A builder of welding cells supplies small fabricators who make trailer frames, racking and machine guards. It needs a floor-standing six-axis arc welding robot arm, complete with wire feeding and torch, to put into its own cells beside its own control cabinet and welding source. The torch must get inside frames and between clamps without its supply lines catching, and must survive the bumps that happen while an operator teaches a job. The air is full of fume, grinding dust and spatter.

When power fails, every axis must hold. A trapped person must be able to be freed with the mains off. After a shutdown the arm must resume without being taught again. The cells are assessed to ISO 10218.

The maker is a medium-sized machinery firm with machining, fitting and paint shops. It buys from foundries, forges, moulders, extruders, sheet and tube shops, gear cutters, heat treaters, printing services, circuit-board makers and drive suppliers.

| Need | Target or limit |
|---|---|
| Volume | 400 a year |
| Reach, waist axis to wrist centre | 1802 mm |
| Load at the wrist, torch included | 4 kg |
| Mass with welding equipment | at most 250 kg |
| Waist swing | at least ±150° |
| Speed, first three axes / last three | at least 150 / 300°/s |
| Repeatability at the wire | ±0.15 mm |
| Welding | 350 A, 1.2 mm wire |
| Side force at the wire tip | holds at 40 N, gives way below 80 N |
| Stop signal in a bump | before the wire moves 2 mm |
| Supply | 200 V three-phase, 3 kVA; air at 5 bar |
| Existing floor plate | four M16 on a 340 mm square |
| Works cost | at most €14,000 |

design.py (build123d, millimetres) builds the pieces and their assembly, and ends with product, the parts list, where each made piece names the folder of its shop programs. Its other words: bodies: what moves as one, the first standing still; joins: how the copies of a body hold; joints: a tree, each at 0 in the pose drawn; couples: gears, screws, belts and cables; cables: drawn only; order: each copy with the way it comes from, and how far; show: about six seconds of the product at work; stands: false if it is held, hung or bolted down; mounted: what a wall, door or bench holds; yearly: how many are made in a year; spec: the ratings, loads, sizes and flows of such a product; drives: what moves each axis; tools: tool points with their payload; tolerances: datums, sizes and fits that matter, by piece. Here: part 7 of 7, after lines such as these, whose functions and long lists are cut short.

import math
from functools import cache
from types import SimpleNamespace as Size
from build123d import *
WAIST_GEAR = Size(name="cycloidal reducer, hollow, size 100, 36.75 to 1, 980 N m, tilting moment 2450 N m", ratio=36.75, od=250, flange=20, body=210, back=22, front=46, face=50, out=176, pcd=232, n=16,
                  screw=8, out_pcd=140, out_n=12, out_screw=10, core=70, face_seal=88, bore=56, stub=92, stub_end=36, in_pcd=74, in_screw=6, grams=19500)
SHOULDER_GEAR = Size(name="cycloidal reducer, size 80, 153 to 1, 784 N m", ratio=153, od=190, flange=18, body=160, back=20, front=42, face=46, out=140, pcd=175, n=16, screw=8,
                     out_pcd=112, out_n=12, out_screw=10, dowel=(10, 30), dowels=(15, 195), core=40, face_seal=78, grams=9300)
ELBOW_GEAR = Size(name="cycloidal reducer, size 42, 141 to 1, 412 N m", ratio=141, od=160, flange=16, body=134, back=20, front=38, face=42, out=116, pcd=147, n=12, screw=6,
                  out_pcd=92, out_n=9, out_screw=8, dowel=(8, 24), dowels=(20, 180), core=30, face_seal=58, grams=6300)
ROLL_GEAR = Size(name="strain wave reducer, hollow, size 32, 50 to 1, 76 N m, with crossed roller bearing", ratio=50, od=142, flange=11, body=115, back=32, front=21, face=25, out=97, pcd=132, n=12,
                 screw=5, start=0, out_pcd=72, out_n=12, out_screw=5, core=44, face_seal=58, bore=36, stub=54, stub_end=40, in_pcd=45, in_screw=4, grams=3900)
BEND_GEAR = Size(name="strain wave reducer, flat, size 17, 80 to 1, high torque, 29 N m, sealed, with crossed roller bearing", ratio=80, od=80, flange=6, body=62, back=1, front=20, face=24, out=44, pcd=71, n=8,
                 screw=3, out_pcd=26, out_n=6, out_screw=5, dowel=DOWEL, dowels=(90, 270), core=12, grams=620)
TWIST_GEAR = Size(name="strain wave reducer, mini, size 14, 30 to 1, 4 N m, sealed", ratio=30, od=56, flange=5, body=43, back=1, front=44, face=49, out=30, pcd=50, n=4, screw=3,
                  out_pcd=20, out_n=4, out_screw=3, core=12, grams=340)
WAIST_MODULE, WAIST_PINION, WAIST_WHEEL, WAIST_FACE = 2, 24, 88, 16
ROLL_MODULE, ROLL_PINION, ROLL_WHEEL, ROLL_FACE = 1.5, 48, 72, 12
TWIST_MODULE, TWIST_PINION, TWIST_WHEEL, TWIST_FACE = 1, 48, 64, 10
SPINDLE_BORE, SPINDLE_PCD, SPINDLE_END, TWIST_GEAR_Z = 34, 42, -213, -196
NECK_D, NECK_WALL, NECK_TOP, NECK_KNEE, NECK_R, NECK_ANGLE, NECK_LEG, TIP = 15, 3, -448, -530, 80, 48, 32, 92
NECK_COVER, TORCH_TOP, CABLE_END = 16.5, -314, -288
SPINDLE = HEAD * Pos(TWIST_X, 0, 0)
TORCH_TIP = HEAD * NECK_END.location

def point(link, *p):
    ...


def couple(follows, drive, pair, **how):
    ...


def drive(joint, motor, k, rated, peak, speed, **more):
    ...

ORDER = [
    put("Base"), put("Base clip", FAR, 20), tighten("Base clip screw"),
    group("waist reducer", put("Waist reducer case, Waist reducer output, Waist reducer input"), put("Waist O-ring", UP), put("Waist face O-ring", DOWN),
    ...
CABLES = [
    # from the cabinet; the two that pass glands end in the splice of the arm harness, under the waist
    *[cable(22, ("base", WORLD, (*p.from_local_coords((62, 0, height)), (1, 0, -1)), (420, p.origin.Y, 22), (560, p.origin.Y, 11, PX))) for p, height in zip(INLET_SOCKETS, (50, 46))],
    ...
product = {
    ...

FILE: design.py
    "couples": [
        couple("waist input", "waist", "Waist reducer input, Waist reducer output", ratio=-WAIST_GEAR.ratio, unit=True),
        couple("waist rotor", "waist input", "Waist pinion, Waist wheel", ratio=-WAIST_WHEEL / WAIST_PINION),
        couple("shoulder rotor", "shoulder", "Shoulder reducer input, Shoulder reducer output", ratio=SHOULDER_GEAR.ratio, unit=True),
        couple("elbow rotor", "elbow", "Elbow reducer input, Elbow reducer output", ratio=-ELBOW_GEAR.ratio, unit=True),
        couple("roll input", "roll", "Roll reducer input, Roll reducer output", ratio=-ROLL_GEAR.ratio, unit=True),
        couple("roll rotor", "roll input", "Roll pinion, Roll wheel", ratio=-ROLL_WHEEL / ROLL_PINION),
        couple("bend input", "bend", "Bend reducer input, Bend reducer output", ratio=-BEND_GEAR.ratio, unit=True),
        couple("bend rotor", "bend input", "Small pulley-1, Bend pulley", belt="Bend belt-1"),
        couple("twist pinion", "twist", "Twist pinion, Twist spindle", ratio=-TWIST_WHEEL / TWIST_PINION),
        couple("stem shaft", "twist pinion", "Twist reducer input, Twist reducer output", ratio=-TWIST_GEAR.ratio, unit=True),
        couple("cross shaft", "stem shaft", "Mitre gear-1, Mitre gear-2", ratio=-1),
        couple("twist rotor", "cross shaft", "Small pulley-2, Small pulley-3", belt="Twist belt-1"),  # the rotor also follows the bend, turn for turn
    ],
    # Motor torque x ratio x efficiency (0.8 cycloidal, 0.7 strain wave), or the reducer's own rating where that is lower.
    # Ratios: waist 135, shoulder 153, elbow 141, roll 75, bend 100, twist 40. At top speed the bend's motor, the fastest, makes 6250 rpm.
    "drives": [
        drive("waist", "Main", 1, 655, 1960, 170), drive("shoulder", "Main", 2, 745, 1960, 170), drive("elbow", "Elbow", 1, 265, 800, 175),
        drive("roll", "Roll", 1, 33, 100, 340), drive("bend", "Wrist", 1, 22, 56, 375), drive("twist", "Wrist", 2, 5, 12, 600, **{"with": "bend"}),
    ],
    "tools": [{"on": "Twist spindle-1", "at": point(SPINDLE, 0, 0, SPINDLE_END), "payload_kg": 4}],  # the torch is part of this load
    "cables": CABLES,
    "order": ORDER,
    "show": [
        {"move": {"waist": -50, "shoulder": -70, "elbow": 25, "bend": 45}, "seconds": 1.5},
        {"move": {"waist": -25, "shoulder": -92, "elbow": 42, "roll": 25, "bend": 50, "twist": -100}, "seconds": 1},
        {"move": {"waist": 25, "shoulder": -92, "elbow": 42, "roll": -25, "bend": 50, "twist": 110}, "seconds": 2.5, "steady": True},
        {"move": {"waist": 0, "shoulder": 0, "elbow": 0, "roll": 0, "bend": 0, "twist": 0}, "seconds": 1.5},
    ],
    "stands": False,
    "mounted": ["Base-1"],
    "spec": {"grams": 214000 + 9000, "volts": 200, "watts": 3000,  # the arm, and about 9 kg of feeder and torch
             "flows": [{"of": "argon", "bar": 0.2, "in": point(SPINDLE, 0, 3, CABLE_END - 4), "out": point(TORCH_TIP, 0, 5.5, TIP - NECK_LEG - 3), "bore": 2}]},  # shielding gas
}
